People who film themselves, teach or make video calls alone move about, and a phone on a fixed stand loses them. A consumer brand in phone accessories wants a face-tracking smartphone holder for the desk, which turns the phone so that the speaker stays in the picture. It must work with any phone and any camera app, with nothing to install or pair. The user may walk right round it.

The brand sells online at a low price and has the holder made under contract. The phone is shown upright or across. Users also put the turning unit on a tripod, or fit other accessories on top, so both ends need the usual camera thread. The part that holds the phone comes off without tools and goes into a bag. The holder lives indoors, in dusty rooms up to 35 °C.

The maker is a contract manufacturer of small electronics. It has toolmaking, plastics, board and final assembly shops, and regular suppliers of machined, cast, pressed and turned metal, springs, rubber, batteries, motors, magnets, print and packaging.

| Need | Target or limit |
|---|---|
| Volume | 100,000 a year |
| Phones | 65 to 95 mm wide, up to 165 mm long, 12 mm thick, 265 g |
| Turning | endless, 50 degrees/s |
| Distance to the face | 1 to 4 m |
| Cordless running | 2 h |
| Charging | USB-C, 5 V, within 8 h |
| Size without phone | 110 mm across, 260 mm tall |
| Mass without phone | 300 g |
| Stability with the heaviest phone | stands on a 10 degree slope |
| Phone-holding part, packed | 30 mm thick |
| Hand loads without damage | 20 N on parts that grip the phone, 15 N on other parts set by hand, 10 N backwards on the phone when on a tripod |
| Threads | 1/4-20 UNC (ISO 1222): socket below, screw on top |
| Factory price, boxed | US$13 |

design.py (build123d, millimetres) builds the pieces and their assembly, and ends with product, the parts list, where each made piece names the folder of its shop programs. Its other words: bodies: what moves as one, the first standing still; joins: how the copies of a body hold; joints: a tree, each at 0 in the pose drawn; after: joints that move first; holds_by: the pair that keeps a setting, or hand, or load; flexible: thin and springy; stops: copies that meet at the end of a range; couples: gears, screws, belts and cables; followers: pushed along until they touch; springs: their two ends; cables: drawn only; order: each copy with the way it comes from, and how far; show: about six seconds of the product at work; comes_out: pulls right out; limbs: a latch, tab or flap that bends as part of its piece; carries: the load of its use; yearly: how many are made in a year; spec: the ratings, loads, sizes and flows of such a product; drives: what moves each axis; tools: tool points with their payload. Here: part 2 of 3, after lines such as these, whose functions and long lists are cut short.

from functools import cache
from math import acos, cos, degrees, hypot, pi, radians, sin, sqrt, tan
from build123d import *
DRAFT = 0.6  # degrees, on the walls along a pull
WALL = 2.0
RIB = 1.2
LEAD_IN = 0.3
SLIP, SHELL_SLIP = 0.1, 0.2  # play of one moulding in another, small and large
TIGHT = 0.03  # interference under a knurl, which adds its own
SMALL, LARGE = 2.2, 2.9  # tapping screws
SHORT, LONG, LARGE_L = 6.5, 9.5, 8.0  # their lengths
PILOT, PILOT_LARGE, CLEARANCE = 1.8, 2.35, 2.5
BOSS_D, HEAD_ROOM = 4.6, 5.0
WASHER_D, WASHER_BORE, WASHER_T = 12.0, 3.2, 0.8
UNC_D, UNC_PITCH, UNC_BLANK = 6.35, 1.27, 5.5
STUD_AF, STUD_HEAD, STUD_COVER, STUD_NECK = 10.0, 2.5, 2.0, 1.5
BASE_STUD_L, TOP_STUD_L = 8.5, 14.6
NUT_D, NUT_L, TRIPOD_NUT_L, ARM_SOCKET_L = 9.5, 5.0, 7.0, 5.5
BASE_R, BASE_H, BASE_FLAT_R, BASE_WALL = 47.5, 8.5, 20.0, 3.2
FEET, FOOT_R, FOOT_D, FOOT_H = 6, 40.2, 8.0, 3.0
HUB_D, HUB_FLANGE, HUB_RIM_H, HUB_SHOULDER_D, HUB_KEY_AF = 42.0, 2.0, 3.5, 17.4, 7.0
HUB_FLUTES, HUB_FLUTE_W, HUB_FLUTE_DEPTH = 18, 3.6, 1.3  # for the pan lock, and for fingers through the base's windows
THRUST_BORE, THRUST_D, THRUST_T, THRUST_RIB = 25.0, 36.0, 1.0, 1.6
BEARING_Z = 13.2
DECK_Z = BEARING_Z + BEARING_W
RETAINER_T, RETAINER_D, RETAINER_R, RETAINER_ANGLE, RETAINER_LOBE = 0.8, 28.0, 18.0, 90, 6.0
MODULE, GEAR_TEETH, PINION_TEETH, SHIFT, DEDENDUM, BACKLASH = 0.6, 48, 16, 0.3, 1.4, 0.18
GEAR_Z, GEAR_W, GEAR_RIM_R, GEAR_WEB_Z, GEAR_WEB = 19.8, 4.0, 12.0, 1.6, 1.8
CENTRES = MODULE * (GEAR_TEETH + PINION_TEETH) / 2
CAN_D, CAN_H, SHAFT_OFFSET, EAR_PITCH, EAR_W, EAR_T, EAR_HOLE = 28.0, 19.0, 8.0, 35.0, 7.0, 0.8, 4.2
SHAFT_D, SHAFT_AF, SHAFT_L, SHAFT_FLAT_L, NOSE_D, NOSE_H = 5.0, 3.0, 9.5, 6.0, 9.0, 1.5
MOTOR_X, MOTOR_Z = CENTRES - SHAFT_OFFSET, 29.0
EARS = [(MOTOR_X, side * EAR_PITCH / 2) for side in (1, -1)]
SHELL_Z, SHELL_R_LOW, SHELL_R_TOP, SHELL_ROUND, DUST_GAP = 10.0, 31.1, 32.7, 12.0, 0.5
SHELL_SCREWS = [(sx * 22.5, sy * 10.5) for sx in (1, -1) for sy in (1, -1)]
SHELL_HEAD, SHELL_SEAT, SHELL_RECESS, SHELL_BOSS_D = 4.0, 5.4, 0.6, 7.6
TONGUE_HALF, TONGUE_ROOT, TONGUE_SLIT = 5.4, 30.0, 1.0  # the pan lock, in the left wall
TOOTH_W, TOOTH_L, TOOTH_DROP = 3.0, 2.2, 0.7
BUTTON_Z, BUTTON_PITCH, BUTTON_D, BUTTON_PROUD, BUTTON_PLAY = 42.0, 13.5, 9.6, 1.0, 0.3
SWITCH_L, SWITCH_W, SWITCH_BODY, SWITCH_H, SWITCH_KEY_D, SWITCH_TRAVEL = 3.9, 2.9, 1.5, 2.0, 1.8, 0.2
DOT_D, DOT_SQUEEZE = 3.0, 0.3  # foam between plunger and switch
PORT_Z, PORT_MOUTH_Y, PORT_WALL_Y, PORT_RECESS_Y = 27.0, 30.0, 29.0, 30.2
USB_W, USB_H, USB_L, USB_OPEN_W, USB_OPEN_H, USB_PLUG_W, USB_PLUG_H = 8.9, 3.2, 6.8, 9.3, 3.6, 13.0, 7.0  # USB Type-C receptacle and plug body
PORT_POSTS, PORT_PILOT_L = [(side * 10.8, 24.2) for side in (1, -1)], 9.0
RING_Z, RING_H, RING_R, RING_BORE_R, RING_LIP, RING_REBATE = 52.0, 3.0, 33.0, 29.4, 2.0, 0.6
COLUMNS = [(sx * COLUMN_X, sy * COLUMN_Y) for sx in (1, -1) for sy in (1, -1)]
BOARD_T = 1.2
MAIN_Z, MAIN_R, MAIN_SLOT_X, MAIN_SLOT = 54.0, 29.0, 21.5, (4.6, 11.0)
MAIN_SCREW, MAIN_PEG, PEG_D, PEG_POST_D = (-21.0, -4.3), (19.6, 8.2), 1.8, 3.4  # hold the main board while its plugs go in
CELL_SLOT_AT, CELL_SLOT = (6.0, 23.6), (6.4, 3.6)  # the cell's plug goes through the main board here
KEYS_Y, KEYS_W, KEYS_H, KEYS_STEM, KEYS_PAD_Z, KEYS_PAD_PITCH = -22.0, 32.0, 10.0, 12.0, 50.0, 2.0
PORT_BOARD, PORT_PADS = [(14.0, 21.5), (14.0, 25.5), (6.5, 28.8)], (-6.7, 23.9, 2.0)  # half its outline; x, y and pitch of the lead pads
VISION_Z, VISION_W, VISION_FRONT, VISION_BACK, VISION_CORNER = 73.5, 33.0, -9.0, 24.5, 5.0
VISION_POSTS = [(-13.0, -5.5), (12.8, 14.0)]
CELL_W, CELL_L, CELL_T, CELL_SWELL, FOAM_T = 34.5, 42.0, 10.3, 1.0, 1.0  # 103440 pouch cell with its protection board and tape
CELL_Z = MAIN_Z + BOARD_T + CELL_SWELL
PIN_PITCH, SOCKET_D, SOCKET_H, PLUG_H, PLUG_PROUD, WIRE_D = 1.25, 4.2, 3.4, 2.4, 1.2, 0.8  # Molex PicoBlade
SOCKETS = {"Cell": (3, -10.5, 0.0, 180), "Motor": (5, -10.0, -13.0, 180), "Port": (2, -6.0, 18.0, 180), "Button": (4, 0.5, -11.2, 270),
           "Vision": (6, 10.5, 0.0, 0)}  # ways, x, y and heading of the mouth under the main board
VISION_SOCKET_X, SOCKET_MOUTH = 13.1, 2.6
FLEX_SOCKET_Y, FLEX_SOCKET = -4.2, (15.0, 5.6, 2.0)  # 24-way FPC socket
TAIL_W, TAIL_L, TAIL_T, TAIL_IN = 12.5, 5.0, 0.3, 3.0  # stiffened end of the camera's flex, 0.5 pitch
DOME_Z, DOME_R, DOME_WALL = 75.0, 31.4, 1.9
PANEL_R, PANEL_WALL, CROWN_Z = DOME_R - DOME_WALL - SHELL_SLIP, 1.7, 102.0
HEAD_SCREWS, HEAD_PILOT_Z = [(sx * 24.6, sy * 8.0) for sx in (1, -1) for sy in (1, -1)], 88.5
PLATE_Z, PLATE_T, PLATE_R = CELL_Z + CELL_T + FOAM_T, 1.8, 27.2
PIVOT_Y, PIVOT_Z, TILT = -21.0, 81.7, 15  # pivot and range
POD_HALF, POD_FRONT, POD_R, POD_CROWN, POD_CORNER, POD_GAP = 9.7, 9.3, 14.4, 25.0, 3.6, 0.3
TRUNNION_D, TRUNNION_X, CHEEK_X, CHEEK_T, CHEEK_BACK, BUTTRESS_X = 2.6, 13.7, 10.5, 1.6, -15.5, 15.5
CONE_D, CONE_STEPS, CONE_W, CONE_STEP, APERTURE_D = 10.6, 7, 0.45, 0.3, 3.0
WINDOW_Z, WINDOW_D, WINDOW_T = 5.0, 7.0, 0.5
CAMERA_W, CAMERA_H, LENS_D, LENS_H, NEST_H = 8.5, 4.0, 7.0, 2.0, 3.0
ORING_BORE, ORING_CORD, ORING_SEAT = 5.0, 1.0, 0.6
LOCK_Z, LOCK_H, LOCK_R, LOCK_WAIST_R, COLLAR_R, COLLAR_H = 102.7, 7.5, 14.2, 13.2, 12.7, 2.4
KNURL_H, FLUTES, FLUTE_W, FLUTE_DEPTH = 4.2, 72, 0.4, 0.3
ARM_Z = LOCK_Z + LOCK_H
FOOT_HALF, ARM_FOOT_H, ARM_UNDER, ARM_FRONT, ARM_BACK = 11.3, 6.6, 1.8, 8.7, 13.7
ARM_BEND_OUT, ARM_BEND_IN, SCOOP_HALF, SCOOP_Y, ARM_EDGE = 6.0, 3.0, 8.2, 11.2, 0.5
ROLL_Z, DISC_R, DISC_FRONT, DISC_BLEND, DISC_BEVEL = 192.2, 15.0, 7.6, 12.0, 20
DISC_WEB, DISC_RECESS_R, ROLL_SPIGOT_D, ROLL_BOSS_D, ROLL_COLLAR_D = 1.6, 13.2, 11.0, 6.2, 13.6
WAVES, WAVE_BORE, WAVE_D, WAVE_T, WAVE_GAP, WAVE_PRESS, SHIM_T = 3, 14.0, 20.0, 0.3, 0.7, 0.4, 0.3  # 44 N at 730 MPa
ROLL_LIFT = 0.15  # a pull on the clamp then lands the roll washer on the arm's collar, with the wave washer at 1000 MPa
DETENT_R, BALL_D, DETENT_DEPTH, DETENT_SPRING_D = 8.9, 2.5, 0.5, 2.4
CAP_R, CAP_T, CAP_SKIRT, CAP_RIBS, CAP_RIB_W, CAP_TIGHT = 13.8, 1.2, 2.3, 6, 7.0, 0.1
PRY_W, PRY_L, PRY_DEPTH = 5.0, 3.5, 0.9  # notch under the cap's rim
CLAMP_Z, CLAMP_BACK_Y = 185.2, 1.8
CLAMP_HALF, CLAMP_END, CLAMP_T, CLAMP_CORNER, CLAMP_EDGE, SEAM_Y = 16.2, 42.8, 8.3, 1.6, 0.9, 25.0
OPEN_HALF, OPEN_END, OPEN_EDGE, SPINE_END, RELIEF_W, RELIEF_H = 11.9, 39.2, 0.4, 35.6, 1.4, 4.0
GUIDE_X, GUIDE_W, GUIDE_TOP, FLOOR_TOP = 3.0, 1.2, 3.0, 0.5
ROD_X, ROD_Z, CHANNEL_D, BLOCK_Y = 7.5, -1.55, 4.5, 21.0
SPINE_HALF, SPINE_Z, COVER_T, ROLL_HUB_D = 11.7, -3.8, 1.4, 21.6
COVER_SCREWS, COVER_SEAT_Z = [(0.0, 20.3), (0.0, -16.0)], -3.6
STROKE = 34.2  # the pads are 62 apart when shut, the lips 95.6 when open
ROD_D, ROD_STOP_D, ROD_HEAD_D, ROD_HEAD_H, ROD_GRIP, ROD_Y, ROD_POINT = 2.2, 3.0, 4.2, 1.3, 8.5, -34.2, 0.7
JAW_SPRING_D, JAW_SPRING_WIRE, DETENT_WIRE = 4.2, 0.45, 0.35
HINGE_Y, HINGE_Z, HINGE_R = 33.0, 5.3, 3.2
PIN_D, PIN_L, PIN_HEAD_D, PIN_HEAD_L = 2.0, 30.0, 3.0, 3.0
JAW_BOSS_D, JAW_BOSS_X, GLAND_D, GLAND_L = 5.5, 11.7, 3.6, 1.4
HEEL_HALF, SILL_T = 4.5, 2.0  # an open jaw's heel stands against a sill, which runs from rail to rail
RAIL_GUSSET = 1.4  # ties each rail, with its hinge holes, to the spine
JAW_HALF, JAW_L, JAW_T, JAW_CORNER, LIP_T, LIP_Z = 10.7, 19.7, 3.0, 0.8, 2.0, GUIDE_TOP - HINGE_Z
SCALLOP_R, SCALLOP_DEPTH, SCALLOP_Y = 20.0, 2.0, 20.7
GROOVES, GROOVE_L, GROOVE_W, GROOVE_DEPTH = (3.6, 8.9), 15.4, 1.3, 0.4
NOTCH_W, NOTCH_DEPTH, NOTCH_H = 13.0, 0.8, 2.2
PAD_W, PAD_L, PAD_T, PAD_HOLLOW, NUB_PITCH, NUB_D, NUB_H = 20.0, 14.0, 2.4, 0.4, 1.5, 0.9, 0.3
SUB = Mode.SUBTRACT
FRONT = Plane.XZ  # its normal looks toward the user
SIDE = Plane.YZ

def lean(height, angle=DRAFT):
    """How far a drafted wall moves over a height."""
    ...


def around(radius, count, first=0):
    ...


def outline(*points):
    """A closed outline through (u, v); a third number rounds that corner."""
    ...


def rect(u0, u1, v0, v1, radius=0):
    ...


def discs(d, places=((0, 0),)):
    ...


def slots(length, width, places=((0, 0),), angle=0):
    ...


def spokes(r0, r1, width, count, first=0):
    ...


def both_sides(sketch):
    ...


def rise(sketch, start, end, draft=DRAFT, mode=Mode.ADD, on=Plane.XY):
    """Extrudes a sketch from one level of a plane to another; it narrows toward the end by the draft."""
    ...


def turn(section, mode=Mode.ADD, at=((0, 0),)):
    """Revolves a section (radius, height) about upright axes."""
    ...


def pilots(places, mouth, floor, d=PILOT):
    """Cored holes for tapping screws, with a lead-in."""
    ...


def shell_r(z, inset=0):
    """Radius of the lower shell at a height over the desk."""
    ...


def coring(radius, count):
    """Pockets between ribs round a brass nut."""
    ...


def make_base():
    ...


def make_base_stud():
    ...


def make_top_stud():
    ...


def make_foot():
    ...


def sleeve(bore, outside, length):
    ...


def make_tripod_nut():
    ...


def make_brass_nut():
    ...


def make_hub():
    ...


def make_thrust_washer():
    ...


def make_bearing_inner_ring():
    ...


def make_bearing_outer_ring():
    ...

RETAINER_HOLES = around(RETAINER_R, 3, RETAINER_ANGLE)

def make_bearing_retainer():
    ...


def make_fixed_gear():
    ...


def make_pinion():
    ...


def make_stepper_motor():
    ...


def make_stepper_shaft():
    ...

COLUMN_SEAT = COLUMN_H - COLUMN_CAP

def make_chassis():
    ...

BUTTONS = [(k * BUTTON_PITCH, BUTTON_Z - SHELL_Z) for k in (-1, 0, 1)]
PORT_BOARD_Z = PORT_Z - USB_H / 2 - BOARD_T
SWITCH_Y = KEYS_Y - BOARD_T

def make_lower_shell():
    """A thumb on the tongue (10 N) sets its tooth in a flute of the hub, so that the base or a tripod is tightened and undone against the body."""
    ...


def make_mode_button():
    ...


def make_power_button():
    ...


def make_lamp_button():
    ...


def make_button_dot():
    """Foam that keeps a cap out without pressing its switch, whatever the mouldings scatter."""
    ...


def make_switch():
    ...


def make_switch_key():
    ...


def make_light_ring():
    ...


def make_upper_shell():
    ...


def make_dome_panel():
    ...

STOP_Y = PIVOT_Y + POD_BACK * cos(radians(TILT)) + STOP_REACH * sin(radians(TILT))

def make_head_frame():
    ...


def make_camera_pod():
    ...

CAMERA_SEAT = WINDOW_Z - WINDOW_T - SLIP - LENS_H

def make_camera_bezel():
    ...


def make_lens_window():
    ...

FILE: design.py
def make_camera_module():
    with BuildPart() as p:
        rise(rect(-CAMERA_W / 2, CAMERA_W / 2, -CAMERA_W / 2, CAMERA_W / 2), 0, -CAMERA_H, 0)
        rise(discs(LENS_D), 0, LENS_H, 0)
        rise(discs(APERTURE_D), LENS_H, LENS_H - 0.4, 45, SUB)
    return p.part


def o_ring(bore):
    with BuildPart() as p:
        Torus((bore + ORING_CORD) / 2, ORING_CORD / 2)
    return p.part


def make_friction_ring():
    return o_ring(ORING_BORE)


def make_hinge_ring():
    return o_ring(PIN_D)


# ---- Boards, cell and plugs ----
def board(shape):
    with BuildPart() as p:
        rise(shape, 0, BOARD_T, 0)
    return p.part


def main_board_outline():
    """As seen from its parts, which hang down: its x is the product's -x."""
    holes = discs(CLEARANCE, [*COLUMNS, MAIN_SCREW]) + discs(PEG_D + SHELL_SLIP, [MAIN_PEG]) + slots(*MAIN_SLOT[::-1], [(MAIN_SLOT_X, 0)], 90) + slots(*CELL_SLOT, [CELL_SLOT_AT])
    return discs(2 * MAIN_R) - holes.mirror(SIDE)


def make_main_board():
    return board(main_board_outline())


def vision_board_outline():
    half = VISION_W / 2
    return outline((-half, VISION_FRONT, 1), (half, VISION_FRONT, 1), (half, VISION_BACK - VISION_CORNER), (half - VISION_CORNER, VISION_BACK),
                   (VISION_CORNER - half, VISION_BACK), (-half, VISION_BACK - VISION_CORNER))


def make_vision_board():
    return board(vision_board_outline() - discs(CLEARANCE, VISION_POSTS))


def button_board_outline():
    side = [(KEYS_STEM / 2, DECK_Z - BUTTON_Z), (KEYS_STEM / 2, -KEYS_H / 2, 1), (KEYS_W / 2, -KEYS_H / 2, 1), (KEYS_W / 2, KEYS_H / 2, 1),
            (KEYS_STEM / 2, KEYS_H / 2, 1), (KEYS_STEM / 2, MAIN_Z - SLIP - BUTTON_Z)]
    return outline(*side, *[(-p[0], *p[1:]) for p in reversed(side)])


def make_button_board():
    return board(button_board_outline())


PORT_Y = PORT_MOUTH_Y - USB_L / 2
PORT_HOLES = [(x, y - PORT_Y) for x, y in PORT_POSTS]


def port_board_outline():
    return outline(*[(x, y - PORT_Y) for x, y in PORT_BOARD], *[(-x, y - PORT_Y) for x, y in reversed(PORT_BOARD)])


def make_port_board():
    return board(port_board_outline() - discs(CLEARANCE, PORT_HOLES))


def make_usb_socket():
    middle = [(0, USB_H / 2)]
    with BuildPart() as p:
        rise(slots(USB_W, USB_H, middle), USB_L / 2, -USB_L / 2, 0, on=FRONT)
        rise(rect(-USB_W / 2 + 1, USB_W / 2 - 1, -USB_L / 2, 1.5), 0, 1, 0)
        rise(slots(USB_W - 0.6, USB_H - 0.6, middle) - rect(-3.3, 3.3, USB_H / 2 - 0.35, USB_H / 2 + 0.35), -USB_L / 2, USB_L / 2 - 0.8, 0, SUB, FRONT)
    return p.part


def plug_section(ways, grip=0):
    """A plug seen from its wires; the cut corners key it."""
    half, low = (ways - 1) * PIN_PITCH / 2 + 0.9 + grip / 2, (SOCKET_H - PLUG_H) / 2
    return outline((-half, low), (half, low), (half, low + PLUG_H - 0.6), (half - 0.6, low + PLUG_H), (0.6 - half, low + PLUG_H), (-half, low + PLUG_H - 0.6))


@cache
def make_socket(ways):
    half = (ways - 1) * PIN_PITCH / 2 + 1.5
    with BuildPart() as p:
        rise(rect(-half, half, -SOCKET_MOUTH, SOCKET_D - SOCKET_MOUTH), 0, SOCKET_H, 0)
        rise(rect(-half - 1.7, half + 1.7, -2.0, 0.8), 0, 0.4, 0)
        rise(plug_section(ways), SOCKET_MOUTH, SOCKET_MOUTH - SOCKET_D + 0.8, 0, SUB, FRONT)
    return p.part


@cache
def make_plug(ways):
    with BuildPart() as p:
        rise(plug_section(ways, TIGHT), SOCKET_MOUTH + PLUG_PROUD, SOCKET_MOUTH - SOCKET_D + 0.8, 0, on=FRONT)
    return p.part


def make_flex_socket():
    width, depth, height = FLEX_SOCKET
    with BuildPart() as p:
        rise(rect(-width / 2, width / 2, 1.2 - depth, 1.2), 0, height, 0)
        rise(rect(-TAIL_W / 2, TAIL_W / 2, 1.2 - depth, 1.2 - depth + TAIL_IN), (height - TAIL_T + TIGHT) / 2, (height + TAIL_T - TIGHT) / 2, 0, SUB)  # its latch shut
    return p.part


def make_flex_tail():
    with BuildPart() as p:
        rise(rect(-TAIL_W / 2, TAIL_W / 2, TAIL_IN - TAIL_L, TAIL_IN), -TAIL_T / 2, TAIL_T / 2, 0)
    return p.part


def make_cell():
    with BuildPart() as p:
        rise(rect(-CELL_W / 2, CELL_W / 2, -CELL_L / 2, CELL_L / 2, 1.5), 0, CELL_T, 0)
        fillet(p.edges().filter_by(Plane.XY), 1.0)
    return p.part


def cell_pad_outline():
    return rect(2 - CELL_W / 2, CELL_W / 2 - 2, STOP_Y + 1, -STOP_Y - 1, 2.0)


def make_cell_pad():
    with BuildPart() as p:
        rise(cell_pad_outline(), 0, FOAM_T, 0)
    return p.part


@cache
def make_screw(d, length):
    """ISO 7049 pan head tapping screw."""
    head_r, head_h = 0.95 * d, 0.83 * d
    with BuildPart() as p:
        turn(outline((0, -length), (0.1 * d, -length), (d / 2, 0.8 * d - length), (d / 2, 0), (head_r, 0), (head_r, 0.58 * head_h), (0.66 * head_r, head_h), (0, head_h)))
        for angle in (0, 90):
            rise(slots(d, d / 4, angle=angle), head_h, head_h / 2, 0, SUB)
    return p.part


def make_wide_washer():
    return sleeve(WASHER_BORE, WASHER_D, WASHER_T)


def make_roll_washer():
    return sleeve(WASHER_BORE, WAVE_D, WASHER_T)


def make_roll_shim():
    return sleeve(WAVE_BORE, WAVE_D, SHIM_T)


# ---- Lock ring and arm ----
KNURL_Z = COLLAR_H + KNURL_H / 2


@cache
def make_lock_ring():
    bore, rim = UNC_D / 2 + 0.15, LOCK_H + 0.3
    with BuildPart() as ring:
        with BuildSketch(FRONT):
            with BuildLine():
                low, high = (LOCK_WAIST_R, COLLAR_H), (LOCK_WAIST_R, 2 * KNURL_Z - COLLAR_H)
                Polyline(high, (LOCK_WAIST_R - 0.05, rim - 0.4), (LOCK_WAIST_R - 0.45, rim), (FOOT_HALF + 0.5, rim), (FOOT_HALF + 0.3, LOCK_H), (NUT_D / 2, LOCK_H),
                         (NUT_D / 2, LOCK_H - NUT_L), (bore, LOCK_H - NUT_L), (bore + 0.05, 0),
                         (COLLAR_R - 0.55, 0), (COLLAR_R - 0.5, 0.6), (COLLAR_R - 0.05, 0.9), (COLLAR_R, COLLAR_H), low)
                ThreePointArc(low, (LOCK_R, KNURL_Z), high)
            make_face()
        revolve(axis=Axis.Z)
        with BuildSketch(FRONT, mode=Mode.PRIVATE) as flute:
            with BuildLine():
                ThreePointArc(low, (LOCK_R - FLUTE_DEPTH, KNURL_Z), high)
                Polyline(high, (LOCK_R + 1, high[1]), (LOCK_R + 1, low[1]), low)
            make_face()
        with PolarLocations(0, FLUTES, 180 / FLUTES):
            add(extrude(flute.sketch, FLUTE_W / 2, both=True, mode=Mode.PRIVATE), mode=SUB)
        rise(coring(COLLAR_R - WALL - 0.2, 6), 0, LOCK_H - WALL, mode=SUB)
    return ring.part


ROLL_H, BALL_Z = ROLL_Z - ARM_Z, ROLL_Z - DETENT_R


def foot_top(y):
    return ARM_FOOT_H + (y - ARM_FRONT) * tan(radians(DRAFT))


def scoop():
    """The hollow in the front of the upright."""
    with BuildPart() as p:
        with BuildSketch():
            with BuildLine():
                Polyline((SCOOP_HALF, ARM_FRONT), (SCOOP_HALF + 0.2, 0), (-SCOOP_HALF - 0.2, 0), (-SCOOP_HALF, ARM_FRONT))
                ThreePointArc((-SCOOP_HALF, ARM_FRONT), (0, SCOOP_Y), (SCOOP_HALF, ARM_FRONT))
            make_face()
        extrude(amount=ROLL_H)
        rise(outline((-1, -1), (ARM_BACK, -1), (ARM_BACK, foot_top(ARM_BACK)), (-1, foot_top(-1))), -DISC_R, DISC_R, 0, SUB, SIDE)
        rise(discs(2 * (DISC_R + lean(ARM_BACK - ARM_FRONT, 1)), [(0, ROLL_H)]), -ARM_BACK, 0, 1, SUB, FRONT)
    return p.part


@cache
def make_arm():
    foot_r, roll, web = FOOT_HALF - lean(ARM_FRONT, 1), [(0, ROLL_H)], DISC_FRONT + DISC_WEB
    collar, pry = web + SHIM_T + WAVE_GAP - ROLL_LIFT, ROLL_H - DISC_RECESS_R
    with BuildPart() as arm:
        with BuildSketch(mode=Mode.PRIVATE) as upright:
            add(rect(-FOOT_HALF, FOOT_HALF, 0, ROLL_H) + discs(2 * DISC_R, roll))
            fillet([v for v in upright.vertices() if abs(abs(v.X) - FOOT_HALF) < 0.01 and v.Y > 1], DISC_BLEND)
        rise(upright.sketch, -ARM_FRONT, -ARM_BACK, 1, on=FRONT)
        with BuildSketch():
            with BuildLine():
                Polyline((foot_r, 0), (FOOT_HALF, ARM_FRONT), (-FOOT_HALF, ARM_FRONT), (-foot_r, 0))
                ThreePointArc((-foot_r, 0), (0, -foot_r), (foot_r, 0))
            make_face()
        extrude(amount=ARM_FOOT_H + 2 * ARM_BEND_IN)
        rise(outline((-DISC_R, ARM_UNDER), (ARM_BACK, ARM_UNDER, ARM_BEND_OUT), (ARM_BACK, ROLL_H + 2 * DISC_R), (ARM_FRONT, ROLL_H + 2 * DISC_R),
                     (ARM_FRONT, ARM_FOOT_H, ARM_BEND_IN), (-DISC_R, foot_top(-DISC_R))),
             -2 * DISC_R, 2 * DISC_R, 0, Mode.INTERSECT, SIDE)
        on_front = lambda p: p.Y < ARM_FRONT + 0.01 and ARM_FOOT_H - 0.5 < p.Z < ROLL_H - DISC_R and hypot(p.X, min(p.Y, 0)) > foot_r - 0.1
        chamfer([e for e in arm.edges() if on_front(e @ 0.5)], ARM_EDGE)  # runs on round the disc
        rise(discs(2 * foot_r), 0, ARM_UNDER + 1.4, 0)
        add(scoop(), mode=SUB)
        rise(discs(2 * (DISC_R - ARM_EDGE), roll), -ARM_FRONT, -DISC_FRONT, DISC_BEVEL, on=FRONT)
        rise(discs(2 * DISC_RECESS_R, roll), -ARM_BACK, CAP_SKIRT + 0.2 - ARM_BACK, 0, SUB, FRONT)  # seat of the cap
        rise(discs(2 * DISC_RECESS_R - 0.6, roll), -ARM_BACK, -web, 2, SUB, FRONT)
        rise(rect(-PRY_W / 2, PRY_W / 2, pry - PRY_L, pry + 1), -ARM_BACK, PRY_DEPTH - ARM_BACK, 10, SUB, FRONT)
        rise(discs(ROLL_COLLAR_D, roll), -web, -collar, on=FRONT)  # journal, and stop of the roll washer
        rise(discs(ROLL_SPIGOT_D + 0.2, roll), -DISC_FRONT, -collar, 0, SUB, FRONT)
        with Locations(*[(x, DISC_FRONT + DETENT_DEPTH - BALL_D / 2 - SLIP, ROLL_H + z) for x, z in around(DETENT_R, 4)]):
            Sphere(BALL_D / 2 + SLIP, mode=SUB)
        rise(discs(NUT_D), 0, NUT_L, 0, SUB)
        rise(discs(UNC_D + SHELL_SLIP), NUT_L, ARM_SOCKET_L, 0, SUB)  # the stud never bottoms
        rise(coring(foot_r - WALL, 4) & rect(-DISC_R, DISC_R, -DISC_R, ARM_FRONT - 0.5), 0, ARM_FOOT_H - WALL, mode=SUB)
    return arm.part


def make_roll_cap():
    """Six flat ribs on its thin skirt hold it; it is prised off to reach the roll screw."""
    seat, crest = DISC_RECESS_R - SLIP, DISC_RECESS_R + CAP_TIGHT / 2
    with BuildPart() as p:
        turn(outline((seat - LEAD_IN, 0), (seat - LEAD_IN, -CAP_SKIRT), (crest, 2 * LEAD_IN - CAP_SKIRT), (crest, 0)))
        rise(spokes(DISC_RECESS_R / 2, CAP_R, CAP_RIB_W, CAP_RIBS), 0, -CAP_SKIRT, 0, Mode.INTERSECT)
        turn(outline((0, 0), (seat - RIB, 0), (seat - RIB + lean(CAP_SKIRT), -CAP_SKIRT), (seat - LEAD_IN, -CAP_SKIRT), (seat, 2 * LEAD_IN - CAP_SKIRT), (seat, 0),
                     (CAP_R, 0), (CAP_R - lean(CAP_T), CAP_T, 0.7), (0, CAP_T)))
    return p.part


def make_wave_washer():
    """Three waves, a little higher than the gap that they press in."""
    rise_at = lambda k: (WAVE_GAP + WAVE_PRESS - WAVE_T) * (1 - cos(radians(WAVES * 360 * k / 36))) / 2 - WAVE_PRESS / 2
    rim = lambda d: Spline([(x, y, rise_at(k)) for k, (x, y) in enumerate(around(d / 2, 36))], periodic=True, mode=Mode.PRIVATE).edge()
    with BuildLine():
        sheet = Face.make_surface_from_curves(rim(WAVE_BORE), rim(WAVE_D))
    with BuildPart() as p:
        add(Solid.extrude(sheet, (0, 0, WAVE_T)))
    return p.part


def make_detent_ball():
    with BuildPart() as p:
        Sphere(BALL_D / 2)
    return p.part


BALL_Y, DETENT_FLOOR_Y = DISC_FRONT + DETENT_DEPTH - BALL_D / 2, CLAMP_BACK_Y - FLOOR_TOP + RIB
DETENT_SPRING_Y = BALL_Y - sqrt((BALL_D / 2) ** 2 - (DETENT_SPRING_D / 2 - DETENT_WIRE) ** 2)
DETENT_SPRING_L = DETENT_SPRING_Y - DETENT_FLOOR_Y


def make_detent_spring():
    return sleeve(DETENT_SPRING_D - 2 * DETENT_WIRE, DETENT_SPRING_D, DETENT_SPRING_L)


# ---- Clamp ----
RODS = [(side * ROD_X, ROD_Z) for side in (1, -1)]
COVER_Z, HUB_FACE_Z, ROLL_Y = SPINE_Z - COVER_T, CLAMP_BACK_Y - DISC_FRONT, ROLL_Z - CLAMP_Z
SPIGOT_END_Z, COVER_BOSS_Z, COVER_RIB_Z = HUB_FACE_Z - DISC_WEB - SHIM_T - WAVE_GAP, COVER_SEAT_Z + COVER_T, FLOOR_TOP - RIB - 0.4
HINGES, PIN_END = [(side * HINGE_Y, HINGE_Z) for side in (-1, 1)], CLAMP_HALF - WALL
CORE_HALF = ROD_X - CHANNEL_D / 2 - 1.35


def clamp_blank(back):
    """Frame and slider as one body, with the spine down to a level."""
    with BuildPart() as p:
        for level in (CLAMP_T, 0):
            rise(rect(-CLAMP_HALF, CLAMP_HALF, -CLAMP_END, CLAMP_END, CLAMP_CORNER), RELIEF_H, level)
        fillet(p.edges().group_by(Axis.Z)[-1], CLAMP_EDGE)
        rise(both_sides(outline((CLAMP_HALF + 0.1, RELIEF_H), (CLAMP_HALF - RELIEF_W, 0), (CLAMP_HALF + 0.1, 0))), SPINE_END, -SPINE_END, 0, SUB, FRONT)
        rise(rect(-OPEN_HALF, OPEN_HALF, -OPEN_END, OPEN_END, 0.8), CLAMP_T, 0, mode=SUB)
        chamfer(p.faces().sort_by(Axis.Z)[-1].inner_wires()[0].edges(), OPEN_EDGE)
        rise(outline((SPINE_HALF + 0.9, FLOOR_TOP), (SPINE_HALF, SPINE_Z), (SPINE_HALF - 0.1, back - 1), (0.1 - SPINE_HALF, back - 1), (-SPINE_HALF, SPINE_Z),
                     (-SPINE_HALF - 0.9, FLOOR_TOP)), SPINE_END, -SPINE_END, 0, on=FRONT)
        rise(both_sides(outline((OPEN_HALF - RAIL_GUSSET, FLOOR_TOP), (OPEN_HALF, FLOOR_TOP), (OPEN_HALF, FLOOR_TOP + RAIL_GUSSET))), SPINE_END, -SPINE_END, 0, on=FRONT)
        rise(discs(CHANNEL_D + 2 * RIB, RODS) & rect(-CLAMP_HALF, CLAMP_HALF, 0, CLAMP_T), SPINE_END, -SPINE_END, 0, on=FRONT)
        rise(rect(-CLAMP_END, CLAMP_END, back - 2, back) + both_sides(outline((SPINE_END, 0), (SPINE_END - lean(back, 1), back), (SPINE_END + 1, back),
                (SPINE_END + 1, 0))), -CLAMP_HALF, CLAMP_HALF, 0, SUB, SIDE)
        sill = HINGE_Y - HINGE_R
        sills = [rect(-OPEN_HALF - RIB, OPEN_HALF + RIB, way * (sill - SILL_T), way * sill) for way in (1, -1)]
        rise(both_sides(rect(GUIDE_X - GUIDE_W / 2, GUIDE_X + GUIDE_W / 2, -sill, sill)) + sills, FLOOR_TOP, GUIDE_TOP)
        rise(discs(PIN_HEAD_D - TIGHT, HINGES), -CLAMP_HALF, 0, 0, SUB, SIDE)
        rise(discs(PIN_D - TIGHT, HINGES), 0, PIN_END, 0, SUB, SIDE)
    return p.part


def trough(width, top):
    """Section of the two round-topped channels that open to the back."""
    with BuildSketch() as s:
        for x, z in RODS:
            add(discs(width, [(x, top - width / 2)]))
            add(outline((x - width / 2, top - width / 2), (x + width / 2, top - width / 2), (x + width / 2 + 0.04, SPINE_Z), (x - width / 2 - 0.04, SPINE_Z)))
    return s.sketch


def beyond_seam():
    """Side view of all that lies past the frame's drafted end."""
    end = SEAM_Y - lean(CLAMP_T)
    return outline((SEAM_Y, RELIEF_H), (end, RELIEF_H + CLAMP_T), (2 * CLAMP_END, RELIEF_H + CLAMP_T), (2 * CLAMP_END, RELIEF_H - CLAMP_T), (end, RELIEF_H - CLAMP_T))


@cache
def make_clamp_frame():
    with BuildPart() as frame:
        add(clamp_blank(SPINE_Z))
        rise(beyond_seam(), -2 * CLAMP_HALF, 2 * CLAMP_HALF, 0, SUB, SIDE)
        rise(trough(CHANNEL_D, ROD_Z + CHANNEL_D / 2), CLAMP_END, -BLOCK_Y, 0, SUB, FRONT)  # springs and rods go in from the lower end
        rise(trough(ROD_D + 0.2, ROD_Z + ROD_D / 2 + 0.1), -BLOCK_Y, -SEAM_Y, 0, SUB, FRONT)
        rise(rect(-CORE_HALF, CORE_HALF, RIB - SPINE_END, SEAM_Y - 1.1, 1.0), SPINE_Z, FLOOR_TOP - RIB, mode=SUB)
        for level in (GUIDE_TOP, COVER_BOSS_Z):
            rise(discs(BOSS_D + 0.6, COVER_SCREWS), FLOOR_TOP - RIB / 2, level)
        pilots(COVER_SCREWS, COVER_BOSS_Z, GUIDE_TOP)
    return frame.part


@cache
def make_clamp_slider():
    with BuildPart() as slider:
        add(clamp_blank(COVER_Z))
        split(bisect_by=FRONT.offset(-SEAM_Y), keep=Keep.BOTTOM)
        rise(rect(-CORE_HALF, CORE_HALF, SEAM_Y + 1.4, SPINE_END - 1.5, 1.0), COVER_Z, FLOOR_TOP - RIB, mode=SUB)
        rise(discs(ROD_D - TIGHT, RODS), -SEAM_Y, -SEAM_Y - ROD_GRIP - 0.3, 0, SUB, FRONT)
        rise(discs(ROD_D + 2 * LEAD_IN, RODS), -SEAM_Y, -SEAM_Y - LEAD_IN - 0.1, 45, SUB, FRONT)
    return slider.part


@cache
def make_clamp_cover():
    roll, ball, spigot, boss = [(0, ROLL_Y)], [(0, ROLL_Y - DETENT_R)], ROLL_SPIGOT_D / 2, ROLL_BOSS_D / 2
    with BuildPart() as cover:
        rise(rect(-SPINE_HALF, SPINE_HALF, lean(SPINE_Z, 1) - SPINE_END, SEAM_Y - SLIP), SPINE_Z, COVER_Z, 4)
        rise(discs(ROLL_HUB_D, roll), COVER_Z, HUB_FACE_Z)
        turn(outline((0, SPIGOT_END_Z), (spigot - LEAD_IN, SPIGOT_END_Z), (spigot, SPIGOT_END_Z + LEAD_IN), (spigot, SPINE_Z), (boss, SPINE_Z), (boss, COVER_RIB_Z),
                     (0, COVER_RIB_Z)), at=roll)
        rise(discs(ROLL_SPIGOT_D - 2 * RIB, roll) - discs(ROLL_BOSS_D, roll), SPIGOT_END_Z, HUB_FACE_Z, mode=SUB)
        (_, top), (_, bottom), rib_x = *COVER_SCREWS, CORE_HALF - SHELL_SLIP
        rise(both_sides(rect(rib_x - RIB, rib_x, bottom + 1.8, top - 1.8)), SPINE_Z, COVER_RIB_Z)  # carry the roll hub's moment to the screws
        rise(discs(2 * CORE_HALF - 0.6, COVER_SCREWS), SPINE_Z, COVER_BOSS_Z)
        rise(discs(ROLL_BOSS_D, ball), SPINE_Z, COVER_RIB_Z)
        rise(both_sides(rect(ROD_X - ROD_D / 2, ROD_X + ROD_D / 2, BLOCK_Y + 0.2, SEAM_Y - 0.3)), SPINE_Z, ROD_Z - ROD_D / 2 - 0.1)  # close the rods' slots
        rise(discs(BOSS_D + 0.1, COVER_SCREWS), COVER_Z, COVER_SEAT_Z, mode=SUB)
        rise(discs(CLEARANCE, COVER_SCREWS), COVER_SEAT_Z, COVER_BOSS_Z, 0, SUB)
        pilots(roll, SPIGOT_END_Z, COVER_RIB_Z, PILOT_LARGE)
        rise(discs(BALL_D + 0.25, ball), HUB_FACE_Z, COVER_RIB_Z, mode=SUB)  # the detent's spring stands on the frame's floor
    return cover.part


ROD_STOP_L, ROD_L, JAW_SPRING_L = BLOCK_Y - STROKE - ROD_Y, SEAM_Y + ROD_GRIP - ROD_Y, BLOCK_Y - ROD_Y
ROD_PROFILE = [(0, -ROD_HEAD_H), (ROD_HEAD_D / 2, -ROD_HEAD_H), (ROD_HEAD_D / 2, 0), (ROD_STOP_D / 2, 0), (ROD_STOP_D / 2, ROD_STOP_L), (ROD_D / 2, ROD_STOP_L),
               (ROD_D / 2, ROD_L - 1.5 * ROD_POINT), (ROD_D / 2 - ROD_POINT, ROD_L), (0, ROD_L)]


def make_guide_rod():
    """Its point finds the frame's slot through the spring. It runs in silicone grease, so that a thumb on the jaw's tip opens the clamp with 26 N."""
    with BuildPart() as p:
        turn(outline(*ROD_PROFILE))  # its tip is knurled where the slider grips it
    return p.part


def make_jaw_spring():
    return sleeve(JAW_SPRING_D - 2 * JAW_SPRING_WIRE, JAW_SPRING_D, JAW_SPRING_L)


JAW_BED = HINGE_R - JAW_T
PAD_Y = JAW_L - LIP_T - 0.15 - PAD_L / 2

@cache
def make_jaw():
    with BuildPart() as jaw:
        tip, lip = JAW_L - lean(HINGE_R - LIP_Z, 1), JAW_L - LIP_T
        rise(discs(2 * HINGE_R) + outline((0, HINGE_R), (0, JAW_BED), (lip, JAW_BED), (lip + 0.05, LIP_Z), (JAW_L - lean(LIP_Z, 1), LIP_Z), (JAW_L, 0), (tip, HINGE_R)),
             -JAW_HALF, JAW_HALF, 0, on=SIDE)
        fillet([e for e in jaw.edges() if abs(e.center().X) > JAW_HALF - 0.01 and e.center().Y > tip], JAW_CORNER)
        chamfer([e for e in jaw.edges() if abs(e.center().X) > JAW_HALF - 0.01 and e.center().Y < lip and (e.center().Z > HINGE_R - 0.01 or e.geom_type == GeomType.CIRCLE)], 0.4)
        rise(discs(JAW_BOSS_D), -JAW_BOSS_X, JAW_BOSS_X, 0, on=SIDE)
        rise(rect(-HEEL_HALF, HEEL_HALF, -HINGE_R, 0), 0, -HINGE_R)  # the heel
        rise(discs(PIN_D + 0.15), -OPEN_HALF, OPEN_HALF, 0, SUB, SIDE)
        rise(discs(GLAND_D), JAW_BOSS_X - GLAND_L, OPEN_HALF, 0, SUB, SIDE)  # an O-ring grips the pin here, for friction
        with Locations((0, SCALLOP_Y, HINGE_R - SCALLOP_DEPTH + SCALLOP_R)):
            Sphere(SCALLOP_R, rotation=(0, 90, 0), mode=SUB)
        rise(slots(GROOVE_L, GROOVE_W, [(0, y) for y in GROOVES]), HINGE_R, HINGE_R - GROOVE_DEPTH, 15, SUB)
        rise(rect(-NOTCH_W / 2, NOTCH_W / 2, JAW_L - NOTCH_DEPTH, JAW_L + 2, 0.6), LIP_Z, LIP_Z + NOTCH_H - 0.3, mode=SUB)
    return jaw.part


def pad_face(y):
    """Height of the pad's hollow face."""
    return PAD_T - NUB_H - PAD_HOLLOW * (1 - (2 * y / PAD_L) ** 2)


@cache
def make_jaw_pad():
    with BuildPart() as pad:
        with BuildSketch(SIDE):
            with BuildLine():
                Polyline((PAD_L / 2, pad_face(PAD_L / 2)), (PAD_L / 2, 0), (-PAD_L / 2, 0), (-PAD_L / 2, pad_face(PAD_L / 2)))
                ThreePointArc((-PAD_L / 2, pad_face(PAD_L / 2)), (0, pad_face(0)), (PAD_L / 2, pad_face(PAD_L / 2)))
            make_face()
        extrude(amount=PAD_W / 2, both=True)
        rows, columns = int(PAD_L / NUB_PITCH) - 1, int(PAD_W / NUB_PITCH) - 1
        for y in [(k - (rows - 1) / 2) * NUB_PITCH for k in range(rows)]:
            with BuildSketch(Plane.XY.offset(0.5)), Locations((0, y)), GridLocations(NUB_PITCH, 0, columns, 1):
                Rectangle(NUB_D, NUB_D)
            extrude(amount=pad_face(y) + NUB_H - 0.5)
    return pad.part


PIN_PROFILE = [(0, 0), (PIN_HEAD_D / 2, 0), (PIN_HEAD_D / 2, PIN_HEAD_L - LEAD_IN), (PIN_HEAD_D / 2 - LEAD_IN, PIN_HEAD_L), (PIN_D / 2, PIN_HEAD_L),
               (PIN_D / 2, PIN_L - LEAD_IN), (PIN_D / 2 - LEAD_IN, PIN_L), (0, PIN_L)]


def make_hinge_pin():
    with BuildPart() as p:
        turn(outline(*PIN_PROFILE))  # its head is knurled where the clamp grips it
    return p.part


# ---- Places ----
FORWARD, BACKWARD, DOWNWARD = Rot(90, 0, 0), Rot(-90, 0, 0), Rot(0, 180, 0)
AT_CAMERA = Pos(0, PIVOT_Y, PIVOT_Z) * FORWARD
AT_CLAMP = Pos(0, CLAMP_BACK_Y, CLAMP_Z) * FORWARD
AT_JAWS = [AT_CLAMP * Rot(0, 0, angle) * Pos(0, -HINGE_Y, HINGE_Z) for angle in (0, 180)]
AT_PAD = Pos(0, PAD_Y, JAW_BED) * DOWNWARD
AT_SHAFT = Rot(0, 0, 180 / PINION_TEETH)
AT_SOCKET = {name: Pos(x, y, MAIN_Z) * Rot(0, 0, heading + 90) * DOWNWARD for name, (_, x, y, heading) in SOCKETS.items()}
AT_VISION_SOCKET = Pos(VISION_SOCKET_X, 0, VISION_Z + BOARD_T) * Rot(0, 0, 90)
AT_SWITCHES = [Pos(x, SWITCH_Y, BUTTON_Z) * FORWARD for x, _ in BUTTONS]
GEAR_WASHER_Z, ROLL_WASHER_Y = GEAR_Z + GEAR_WEB_Z + GEAR_WEB, CLAMP_BACK_Y - SPIGOT_END_Z
FLEX_MOUTH_Y, FLEX_Z = FLEX_SOCKET_Y + 1.2 - FLEX_SOCKET[1], VISION_Z + BOARD_T + FLEX_SOCKET[2] / 2

if __name__ == "__main__":
    short_screw, long_screw, large_screw = make_screw(SMALL, SHORT), make_screw(SMALL, LONG), make_screw(LARGE, LARGE_L)
    assembly = Compound(children=[
        Location() * make_base(),  # Base-1
        Pos(0, 0, BASE_H - STUD_COVER) * make_base_stud(),  # Base stud-1
        *[Pos(x, y, FOOT_H) * make_foot() for x, y in around(FOOT_R, FEET)],  # Foot
        Pos(0, 0, BASE_H) * make_hub(),  # Hub-1
        Pos(0, 0, BASE_H) * make_tripod_nut(),  # Tripod nut-1
        Pos(0, 0, BASE_H + HUB_FLANGE) * make_thrust_washer(),  # Thrust washer-1
        Pos(0, 0, BEARING_Z) * make_bearing_inner_ring(),  # Bearing inner ring-1
        Pos(0, 0, BEARING_Z) * make_bearing_outer_ring(),  # Bearing outer ring-1
        Pos(0, 0, DECK_Z) * make_bearing_retainer(),  # Bearing retainer-1
        Pos(0, 0, GEAR_Z) * make_fixed_gear(),  # Fixed gear-1
        Pos(0, 0, GEAR_WASHER_Z) * make_wide_washer(),  # Wide washer-1
        Pos(0, 0, GEAR_WASHER_Z + WASHER_T) * large_screw,  # Large screw-1
        Pos(0, 0, DECK_Z) * make_chassis(),  # Chassis-1
        *[Pos(x, y, DECK_Z + RETAINER_T) * short_screw for x, y in RETAINER_HOLES],  # Short screw
        Pos(MOTOR_X, 0, MOTOR_Z) * make_stepper_motor(),  # Stepper motor-1
        Pos(CENTRES, 0, MOTOR_Z) * AT_SHAFT * make_stepper_shaft(),  # Stepper shaft-1
        Pos(CENTRES, 0, MOTOR_Z - SHAFT_L) * AT_SHAFT * make_pinion(),  # Pinion-1
        *[Pos(x, y, MOTOR_Z + EAR_T) * large_screw for x, y in EARS],  # Large screw
        Pos(0, 0, SHELL_Z) * make_lower_shell(),  # Lower shell-1
        *[Pos(x, y, SHELL_Z + SHELL_HEAD) * DOWNWARD * short_screw for x, y in SHELL_SCREWS],  # Short screw
        Pos(0, KEYS_Y, BUTTON_Z) * FORWARD * make_button_board(),  # Button board-1
        *[place * make_switch() for place in AT_SWITCHES],  # Switch
        *[place * make_switch_key() for place in AT_SWITCHES],  # Switch key
        AT_SWITCHES[0] * Pos(0, 0, SWITCH_H) * make_mode_button(),  # Mode button-1
        AT_SWITCHES[1] * Pos(0, 0, SWITCH_H) * make_power_button(),  # Power button-1
        AT_SWITCHES[2] * Pos(0, 0, SWITCH_H) * make_lamp_button(),  # Lamp button-1
        *[place * Pos(0, 0, SWITCH_H - DOT_SQUEEZE) * make_button_dot() for place in AT_SWITCHES],  # Button dot
        Pos(0, PORT_Y, PORT_BOARD_Z) * make_port_board(),  # Port board-1
        Pos(0, PORT_Y, PORT_BOARD_Z + BOARD_T) * make_usb_socket(),  # USB socket-1
        *[Pos(x, y, PORT_BOARD_Z + BOARD_T) * short_screw for x, y in PORT_POSTS],  # Short screw
        Pos(0, 0, RING_Z) * make_light_ring(),  # Light ring-1
        Pos(0, 0, MAIN_Z + BOARD_T) * DOWNWARD * make_main_board(),  # Main board-1
        Pos(*MAIN_SCREW, MAIN_Z) * DOWNWARD * short_screw,  # Short screw-10
        AT_SOCKET["Cell"] * make_socket(SOCKETS["Cell"][0]),  # Cell socket-1
        AT_SOCKET["Cell"] * make_plug(SOCKETS["Cell"][0]),  # Cell plug-1
        AT_SOCKET["Motor"] * make_socket(SOCKETS["Motor"][0]),  # Motor socket-1
        AT_SOCKET["Motor"] * make_plug(SOCKETS["Motor"][0]),  # Motor plug-1
        AT_SOCKET["Port"] * make_socket(SOCKETS["Port"][0]),  # Port socket-1
        AT_SOCKET["Port"] * make_plug(SOCKETS["Port"][0]),  # Port plug-1
        AT_SOCKET["Button"] * make_socket(SOCKETS["Button"][0]),  # Button socket-1
        AT_SOCKET["Button"] * make_plug(SOCKETS["Button"][0]),  # Button plug-1
        *[place * make_socket(SOCKETS["Vision"][0]) for place in (AT_SOCKET["Vision"], AT_VISION_SOCKET)],  # Vision socket
        *[place * make_plug(SOCKETS["Vision"][0]) for place in (AT_SOCKET["Vision"], AT_VISION_SOCKET)],  # Vision plug
        *[Pos(x, y, DECK_Z + COLUMN_SEAT) * DOWNWARD * long_screw for x, y in COLUMNS],  # Long screw
        Pos(0, 0, CELL_Z) * make_cell(),  # Cell-1
        Pos(0, 0, CELL_Z + CELL_T) * make_cell_pad(),  # Cell pad-1
        Pos(0, 0, PLATE_Z) * make_head_frame(),  # Head frame-1
        *[Pos(x, y, PLATE_Z) * DOWNWARD * long_screw for x, y in HEAD_SCREWS],  # Long screw
        Pos(0, 0, VISION_Z) * make_vision_board(),  # Vision board-1
        Pos(0, FLEX_SOCKET_Y, VISION_Z + BOARD_T) * make_flex_socket(),  # Flex socket-1
        Pos(0, FLEX_MOUTH_Y, FLEX_Z) * make_flex_tail(),  # Flex tail-1
        *[Pos(x, y, VISION_Z + BOARD_T) * short_screw for x, y in VISION_POSTS],  # Short screw
        Pos(0, 0, DOME_Z) * make_upper_shell(),  # Upper shell-1
        Pos(0, 0, DOME_Z) * make_dome_panel(),  # Dome panel-1
        Pos(0, 0, CROWN_Z - STUD_COVER) * make_top_stud(),  # Top stud-1
        AT_CAMERA * make_camera_pod(),  # Camera pod-1
        AT_CAMERA * make_camera_bezel(),  # Camera bezel-1
        AT_CAMERA * Pos(0, 0, WINDOW_Z - WINDOW_T) * make_lens_window(),  # Lens window-1
        AT_CAMERA * Pos(0, 0, CAMERA_SEAT) * make_camera_module(),  # Camera module-1
        *[AT_CAMERA * Pos(side * (POD_HALF + CHEEK_X) / 2, 0, 0) * Rot(0, 90, 0) * make_friction_ring() for side in (1, -1)],  # Friction ring
        Pos(0, 0, LOCK_Z) * make_lock_ring(),  # Lock ring-1
        *[Pos(0, 0, z) * make_brass_nut() for z in (ARM_Z - NUT_L, ARM_Z)],  # Brass nut
        Pos(0, 0, ARM_Z) * make_arm(),  # Arm-1
        Pos(0, DETENT_FLOOR_Y, BALL_Z) * BACKWARD * make_detent_spring(),  # Detent spring-1
        Pos(0, BALL_Y, BALL_Z) * make_detent_ball(),  # Detent ball-1
        Pos(0, DISC_FRONT + DISC_WEB, ROLL_Z) * BACKWARD * make_roll_shim(),  # Roll shim-1
        Pos(0, ROLL_WASHER_Y - WAVE_GAP, ROLL_Z) * BACKWARD * make_wave_washer(),  # Wave washer-1
        Pos(0, ROLL_WASHER_Y, ROLL_Z) * BACKWARD * make_roll_washer(),  # Roll washer-1
        Pos(0, ROLL_WASHER_Y + WASHER_T, ROLL_Z) * BACKWARD * large_screw,  # Large screw-4
        Pos(0, ARM_BACK, ROLL_Z) * BACKWARD * make_roll_cap(),  # Roll cap-1
        AT_CLAMP * make_clamp_frame(),  # Clamp frame-1
        AT_CLAMP * make_clamp_cover(),  # Clamp cover-1
        *[AT_CLAMP * Pos(x, y, COVER_SEAT_Z) * DOWNWARD * short_screw for x, y in COVER_SCREWS],  # Short screw
        AT_CLAMP * make_clamp_slider(),  # Clamp slider-1
        *[AT_CLAMP * Pos(x, ROD_Y, z) * BACKWARD * make_guide_rod() for x, z in RODS],  # Guide rod
        *[AT_CLAMP * Pos(x, ROD_Y, z) * BACKWARD * make_jaw_spring() for x, z in RODS],  # Jaw spring
        *[place * make_jaw() for place in AT_JAWS],  # Jaw
        *[place * AT_PAD * make_jaw_pad() for place in AT_JAWS],  # Jaw pad
        *[place * Pos(JAW_BOSS_X - GLAND_L / 2, 0, 0) * Rot(0, 90, 0) * make_hinge_ring() for place in AT_JAWS],  # Hinge ring
        *[AT_CLAMP * Pos(PIN_END - PIN_L, y, z) * Rot(0, 90, 0) * make_hinge_pin() for y, z in HINGES],  # Hinge pin
    ])


# ---- Leads ----
UP, DOWN, RIGHT, LEFT, AHEAD, BEHIND = (0, 0, 1), (0, 0, -1), (1, 0, 0), (-1, 0, 0), (0, -1, 0), (0, 1, 0)
PLUG_Z, PLUG_END = MAIN_Z - SOCKET_H / 2, SOCKET_MOUTH - 0.2  # the wires end in their crimps


def plug_end(name):
    """Where the wires enter a plug under the main board, and their heading."""
    _, x, y, heading = SOCKETS[name]
    way = (round(cos(radians(heading))), round(sin(radians(heading))), 0)
    return (x + PLUG_END * way[0], y + PLUG_END * way[1], PLUG_Z), tuple(-v for v in way)


def harness(colours, across, route, first_pitch=PIN_PITCH):
    """Wires side by side along a route in the turning body; a point may name the way that they lie across there."""
    shift = lambda point, k, pitch, lie=across: [p + a * pitch * (k - (len(colours) - 1) / 2) for p, a in zip(point, lie)]
    return [{"d": WIRE_D, "finish": colour + " plastic",
             "through": [["body", shift(point, k, PIN_PITCH if n else first_pitch, *lie), list(way)] for n, (point, way, *lie) in enumerate(route)]}
            for k, colour in enumerate(colours)]


def copies(name, first, last=None):
    return [f"{name}-{k}" for k in range(first, (last or first) + 1)]


def put(names, way, travel):
    return {"put": [names] if isinstance(names, str) else names, "from": list(way), "travel": travel}


def made(folder, material="ABS", finish="#232325 plastic", **more):
    return {"folder": folder, "material": material, "finish": finish, **more}


def unc(male, start, end):
    return [{"male": male, "d": UNC_D, "pitch": UNC_PITCH, "from": [0, 0, start], "to": [0, 0, end]}]


STEPPER = {"bought": "geared stepper motor 28BYJ-48, 5 V, 16:1 gearbox, 0.015 N m", "material": "steel", "finish": "zinc steel"}
SWITCH = {"bought": "tactile switch Alps SKRK, 3.9 x 2.9 x 2, 1.6 N, 12 V 50 mA", "material": "PA6"}
ARM_OFF = 360 * ((CROWN_Z - STUD_COVER + TOP_STUD_L - ARM_Z) // UNC_PITCH + 1)  # the arm has left its stud
KEYS = ["Mode", "Power", "Lamp"]
SLOT_Z, VISION_LEAD_Z = MAIN_Z + 3, VISION_Z + BOARD_T + SOCKET_H / 2
TONGUE_R = shell_r(SHELL_Z + TONGUE_ROOT, WALL / 2)
TONGUE_SWING = round(degrees((DUST_GAP + HUB_FLUTE_DEPTH - SLIP / 2) / (TONGUE_ROOT + TOOTH_DROP)), 1)

product = {
    "name": "Face-tracking phone holder desk pan robot",
    "yearly": 100000,
    "pieces": {
        "Base": made("base"),
        "Base stud": made("base_stud", "cold-heading steel C10C", "nickel", threads=unc(True, STUD_NECK, BASE_STUD_L)),
        "Top stud": made("top_stud", "cold-heading steel C10C", "nickel", threads=unc(True, STUD_NECK, TOP_STUD_L)),
        "Foot": {"bought": f"FOOT {FOOT_D:g}x{FOOT_H:g}"},
        "Hub": made("hub", "acetal (POM)"),
        "Tripod nut": {"bought": "knurled brass mould-in insert 1/4-20 x 7", "material": "brass", "finish": "brass", "grams": 2.3, "threads": unc(False, 0, TRIPOD_NUT_L)},
        "Brass nut": {"bought": "knurled brass mould-in insert 1/4-20 x 5", "material": "brass", "finish": "brass", "grams": 1.7, "threads": unc(False, 0, NUT_L)},
        "Thrust washer": {"bought": f"PTFE thrust washer {THRUST_BORE:g} x {THRUST_D:g} x {THRUST_T:g}", "material": "PTFE", "finish": "white plastic", "grams": 1.1},
        "Bearing inner ring": {"bought": "BEARING 6802"},
        "Bearing outer ring": {"bought": "BEARING 6802"},
        "Bearing retainer": made("bearing_retainer", "galvanised steel DX51D", "zinc steel"),
        "Fixed gear": made("fixed_gear", "acetal (POM)", "white plastic"),
        "Pinion": made("pinion", "PA6", "white plastic"),
        "Wide washer": {"bought": "fender washer 3.2 x 12 x 0.8", "material": "steel", "finish": "zinc steel", "grams": 0.7},
        "Roll washer": {"bought": "fender washer 3.2 x 20 x 0.8", "material": "steel", "finish": "zinc steel", "grams": 1.9},
        "Roll shim": {"bought": "shim washer DIN 988 14 x 20 x 0.3", "material": "steel", "finish": "steel", "grams": 0.4},
        "Short screw": {"bought": f"TAPPING {SMALL}x{SHORT}"},
        "Long screw": {"bought": f"TAPPING {SMALL}x{LONG}"},
        "Large screw": {"bought": f"TAPPING {LARGE}x{LARGE_L:g}"},
        "Chassis": made("chassis"),
        "Stepper motor": {**STEPPER, "grams": 35},
        "Stepper shaft": {**STEPPER, "finish": "brass", "grams": 2},
        "Lower shell": made("lower_shell"),
        **{f"{key} button": made(f"{key.lower()}_button") for key in KEYS},
        "Button dot": made("button_dot", "foam", "grey rubber"),
        "Switch": {**SWITCH, "finish": "steel", "grams": 0.05},
        "Switch key": {**SWITCH, "finish": "black plastic", "grams": 0.01},
        "Light ring": made("light_ring", "PC", "#dfe3f2 plastic"),
        **{f"{name} board": made(f"{name.lower()}_board", "FR4", "green plastic") for name in ("Main", "Vision", "Button", "Port")},
        **{f"{name} socket": {"bought": f"connector Molex PicoBlade 53261, header with {ways} terminals, 1 A", "material": "PA6", "finish": "ivory plastic",
                              "grams": 0.2} for name, (ways, *_) in SOCKETS.items()},
        **{f"{name} plug": {"bought": f"connector Molex PicoBlade 51021, keyed housing with {ways} crimp terminals, 1 A", "material": "PA6", "finish": "white plastic",
                            "grams": 0.1} for name, (ways, *_) in SOCKETS.items()},
        "USB socket": {"bought": "USB-C receptacle GCT USB4125, 5 V 3 A", "material": "steel", "finish": "nickel", "grams": 0.6},
        "Flex socket": {"bought": "FPC connector Hirose FH12, 24 ways", "material": "PA6", "finish": "ivory plastic", "grams": 0.3},
        "Flex tail": {"bought": "FPC tail with stiffener, 24 ways, on the camera's 75 mm flex", "material": "PET", "finish": "orange plastic", "grams": 0.05},
        "Cell": {"bought": "lithium polymer battery 103440, 3.7 V 1.2 Ah, with protection board and thermistor", "finish": "aluminium", "grams": 25},
        "Cell pad": made("cell_pad", "foam", "grey rubber"),
        "Head frame": made("head_frame"),
        "Upper shell": made("upper_shell"),
        "Dome panel": made("dome_panel"),
        "Camera pod": made("camera_pod"),
        "Camera bezel": made("camera_bezel"),
        "Lens window": made("lens_window", "PC", "clear"),
        "Camera module": {"bought": "camera module OV2640, 2 MP, 2.8 V 0.14 W, with 24-way flex 75 mm", "finish": "#16263c plastic", "grams": 1},
        "Friction ring": {"bought": f"ORING {ORING_BORE:g}x{ORING_CORD:g}", "material": "silicone"},
        "Lock ring": made("lock_ring"),
        "Arm": made("arm"),
        "Roll cap": made("roll_cap"),
        "Wave washer": {"bought": f"wave spring {WAVE_BORE:g} x {WAVE_D:g} x {WAVE_T:g}, three waves, 110 N/mm", "material": "spring steel", "finish": "steel",
                        "grams": 0.4, "flexible": True},
        "Detent ball": {"bought": f"BALL {BALL_D:g}"},
        "Detent spring": made("detent_spring", "spring steel", "steel"),
        "Clamp frame": made("clamp_frame"),
        "Clamp slider": made("clamp_slider"),
        "Clamp cover": made("clamp_cover", "PA6-GF30"),
        "Guide rod": made("guide_rod", "bolt steel 23MnB4", "nickel"),
        "Jaw spring": made("jaw_spring", "spring steel", "steel"),
        "Jaw": made("jaw"),
        "Jaw pad": made("jaw_pad", "TPE", "#9a9a9c rubber"),
        "Hinge ring": {"bought": f"ORING {PIN_D:g}x{ORING_CORD:g}", "material": "silicone"},
        "Hinge pin": made("hinge_pin", "bolt steel 23MnB4", "blackened steel"),
    },
    "bodies": {
        # The base also unscrews from the hub, which then goes on a tripod
        "base": ["Base-1", "Base stud-1", *copies("Foot", 1, FEET), "Hub-1", "Tripod nut-1", "Thrust washer-1", "Bearing inner ring-1", "Fixed gear-1", "Wide washer-1",
                 "Large screw-1"],
        "body": ["Chassis-1", "Bearing outer ring-1", "Bearing retainer-1", "Stepper motor-1", *copies("Large screw", 2, 3), *copies("Short screw", 1, 12),
                 *copies("Long screw", 1, 8), "Lower shell-1", "Button board-1", *copies("Switch", 1, 3),
                 "Port board-1", "USB socket-1", "Light ring-1", "Main board-1", *[f"{name} {part}-1" for name in SOCKETS for part in ("socket", "plug")],
                 "Vision socket-2", "Vision plug-2", "Cell-1", "Cell pad-1", "Head frame-1",
                 "Vision board-1", "Flex socket-1", "Flex tail-1", "Upper shell-1", "Dome panel-1", "Top stud-1", *copies("Friction ring", 1, 2)],
        "pinion": ["Stepper shaft-1", "Pinion-1"],
        **{f"{key.lower()} key": [f"{key} button-1", f"Button dot-{k + 1}", f"Switch key-{k + 1}"] for k, key in enumerate(KEYS)},
        "camera": ["Camera pod-1", "Camera bezel-1", "Lens window-1", "Camera module-1"],
        "lock ring": ["Lock ring-1", "Brass nut-1"],
        "arm": ["Arm-1", "Brass nut-2", "Roll cap-1", "Roll shim-1", "Wave washer-1"],
        "ball": ["Detent ball-1"],
        "clamp": ["Clamp frame-1", "Clamp cover-1", *copies("Short screw", 13, 14), "Roll washer-1", "Large screw-4", *copies("Jaw spring", 1, 2), "Hinge pin-1",
                  "Detent spring-1"],
        "slider": ["Clamp slider-1", *copies("Guide rod", 1, 2), "Hinge pin-2"],
        "lower jaw": ["Jaw-1", "Jaw pad-1", "Hinge ring-1"],
        "upper jaw": ["Jaw-2", "Jaw pad-2", "Hinge ring-2"],
    },
    "joins": [
        ["Base-1", "Base stud-1", "overmould"], ["Hub-1", "Tripod nut-1", "overmould"], ["Dome panel-1", "Top stud-1", "overmould"],
        ["Lock ring-1", "Brass nut-1", "overmould"], ["Arm-1", "Brass nut-2", "overmould"],
        *[[foot, "Base-1", "glue"] for foot in copies("Foot", 1, FEET)],
        ["Bearing inner ring-1", "Hub-1", "press"], ["Bearing outer ring-1", "Chassis-1", "press"], ["Pinion-1", "Stepper shaft-1", "press"],
        *[[switch, "Button board-1", "solder"] for switch in copies("Switch", 1, 3)],
        # A plug is held by the friction lock of its socket, and the flex's tail by the latched contacts that press on it
        *[[f"{name} socket-1", "Main board-1", "solder"] for name in SOCKETS], *[[f"{name} plug-1", f"{name} socket-1", "press"] for name in SOCKETS],
        ["Vision socket-2", "Vision board-1", "solder"], ["Vision plug-2", "Vision socket-2", "press"], ["Flex socket-1", "Vision board-1", "solder"],
        ["Flex tail-1", "Flex socket-1", "press"],
        ["USB socket-1", "Port board-1", "solder"], *[[f"Button dot-{k + 1}", f"{key} button-1", "glue"] for k, key in enumerate(KEYS)],
        ["Cell pad-1", "Head frame-1", "glue"], ["Cell-1", "Cell pad-1", "glue"],
        ["Camera bezel-1", "Camera pod-1", "glue"], ["Lens window-1", "Camera bezel-1", "glue"], ["Camera module-1", "Camera bezel-1", "glue"],
        ["Roll cap-1", "Arm-1", "press"], *[[rod, "Clamp slider-1", "press"] for rod in copies("Guide rod", 1, 2)],
        ["Hinge pin-1", "Clamp frame-1", "press"], ["Hinge pin-2", "Clamp slider-1", "press"], ["Jaw pad-1", "Jaw-1", "glue"], ["Jaw pad-2", "Jaw-2", "glue"],
    ],
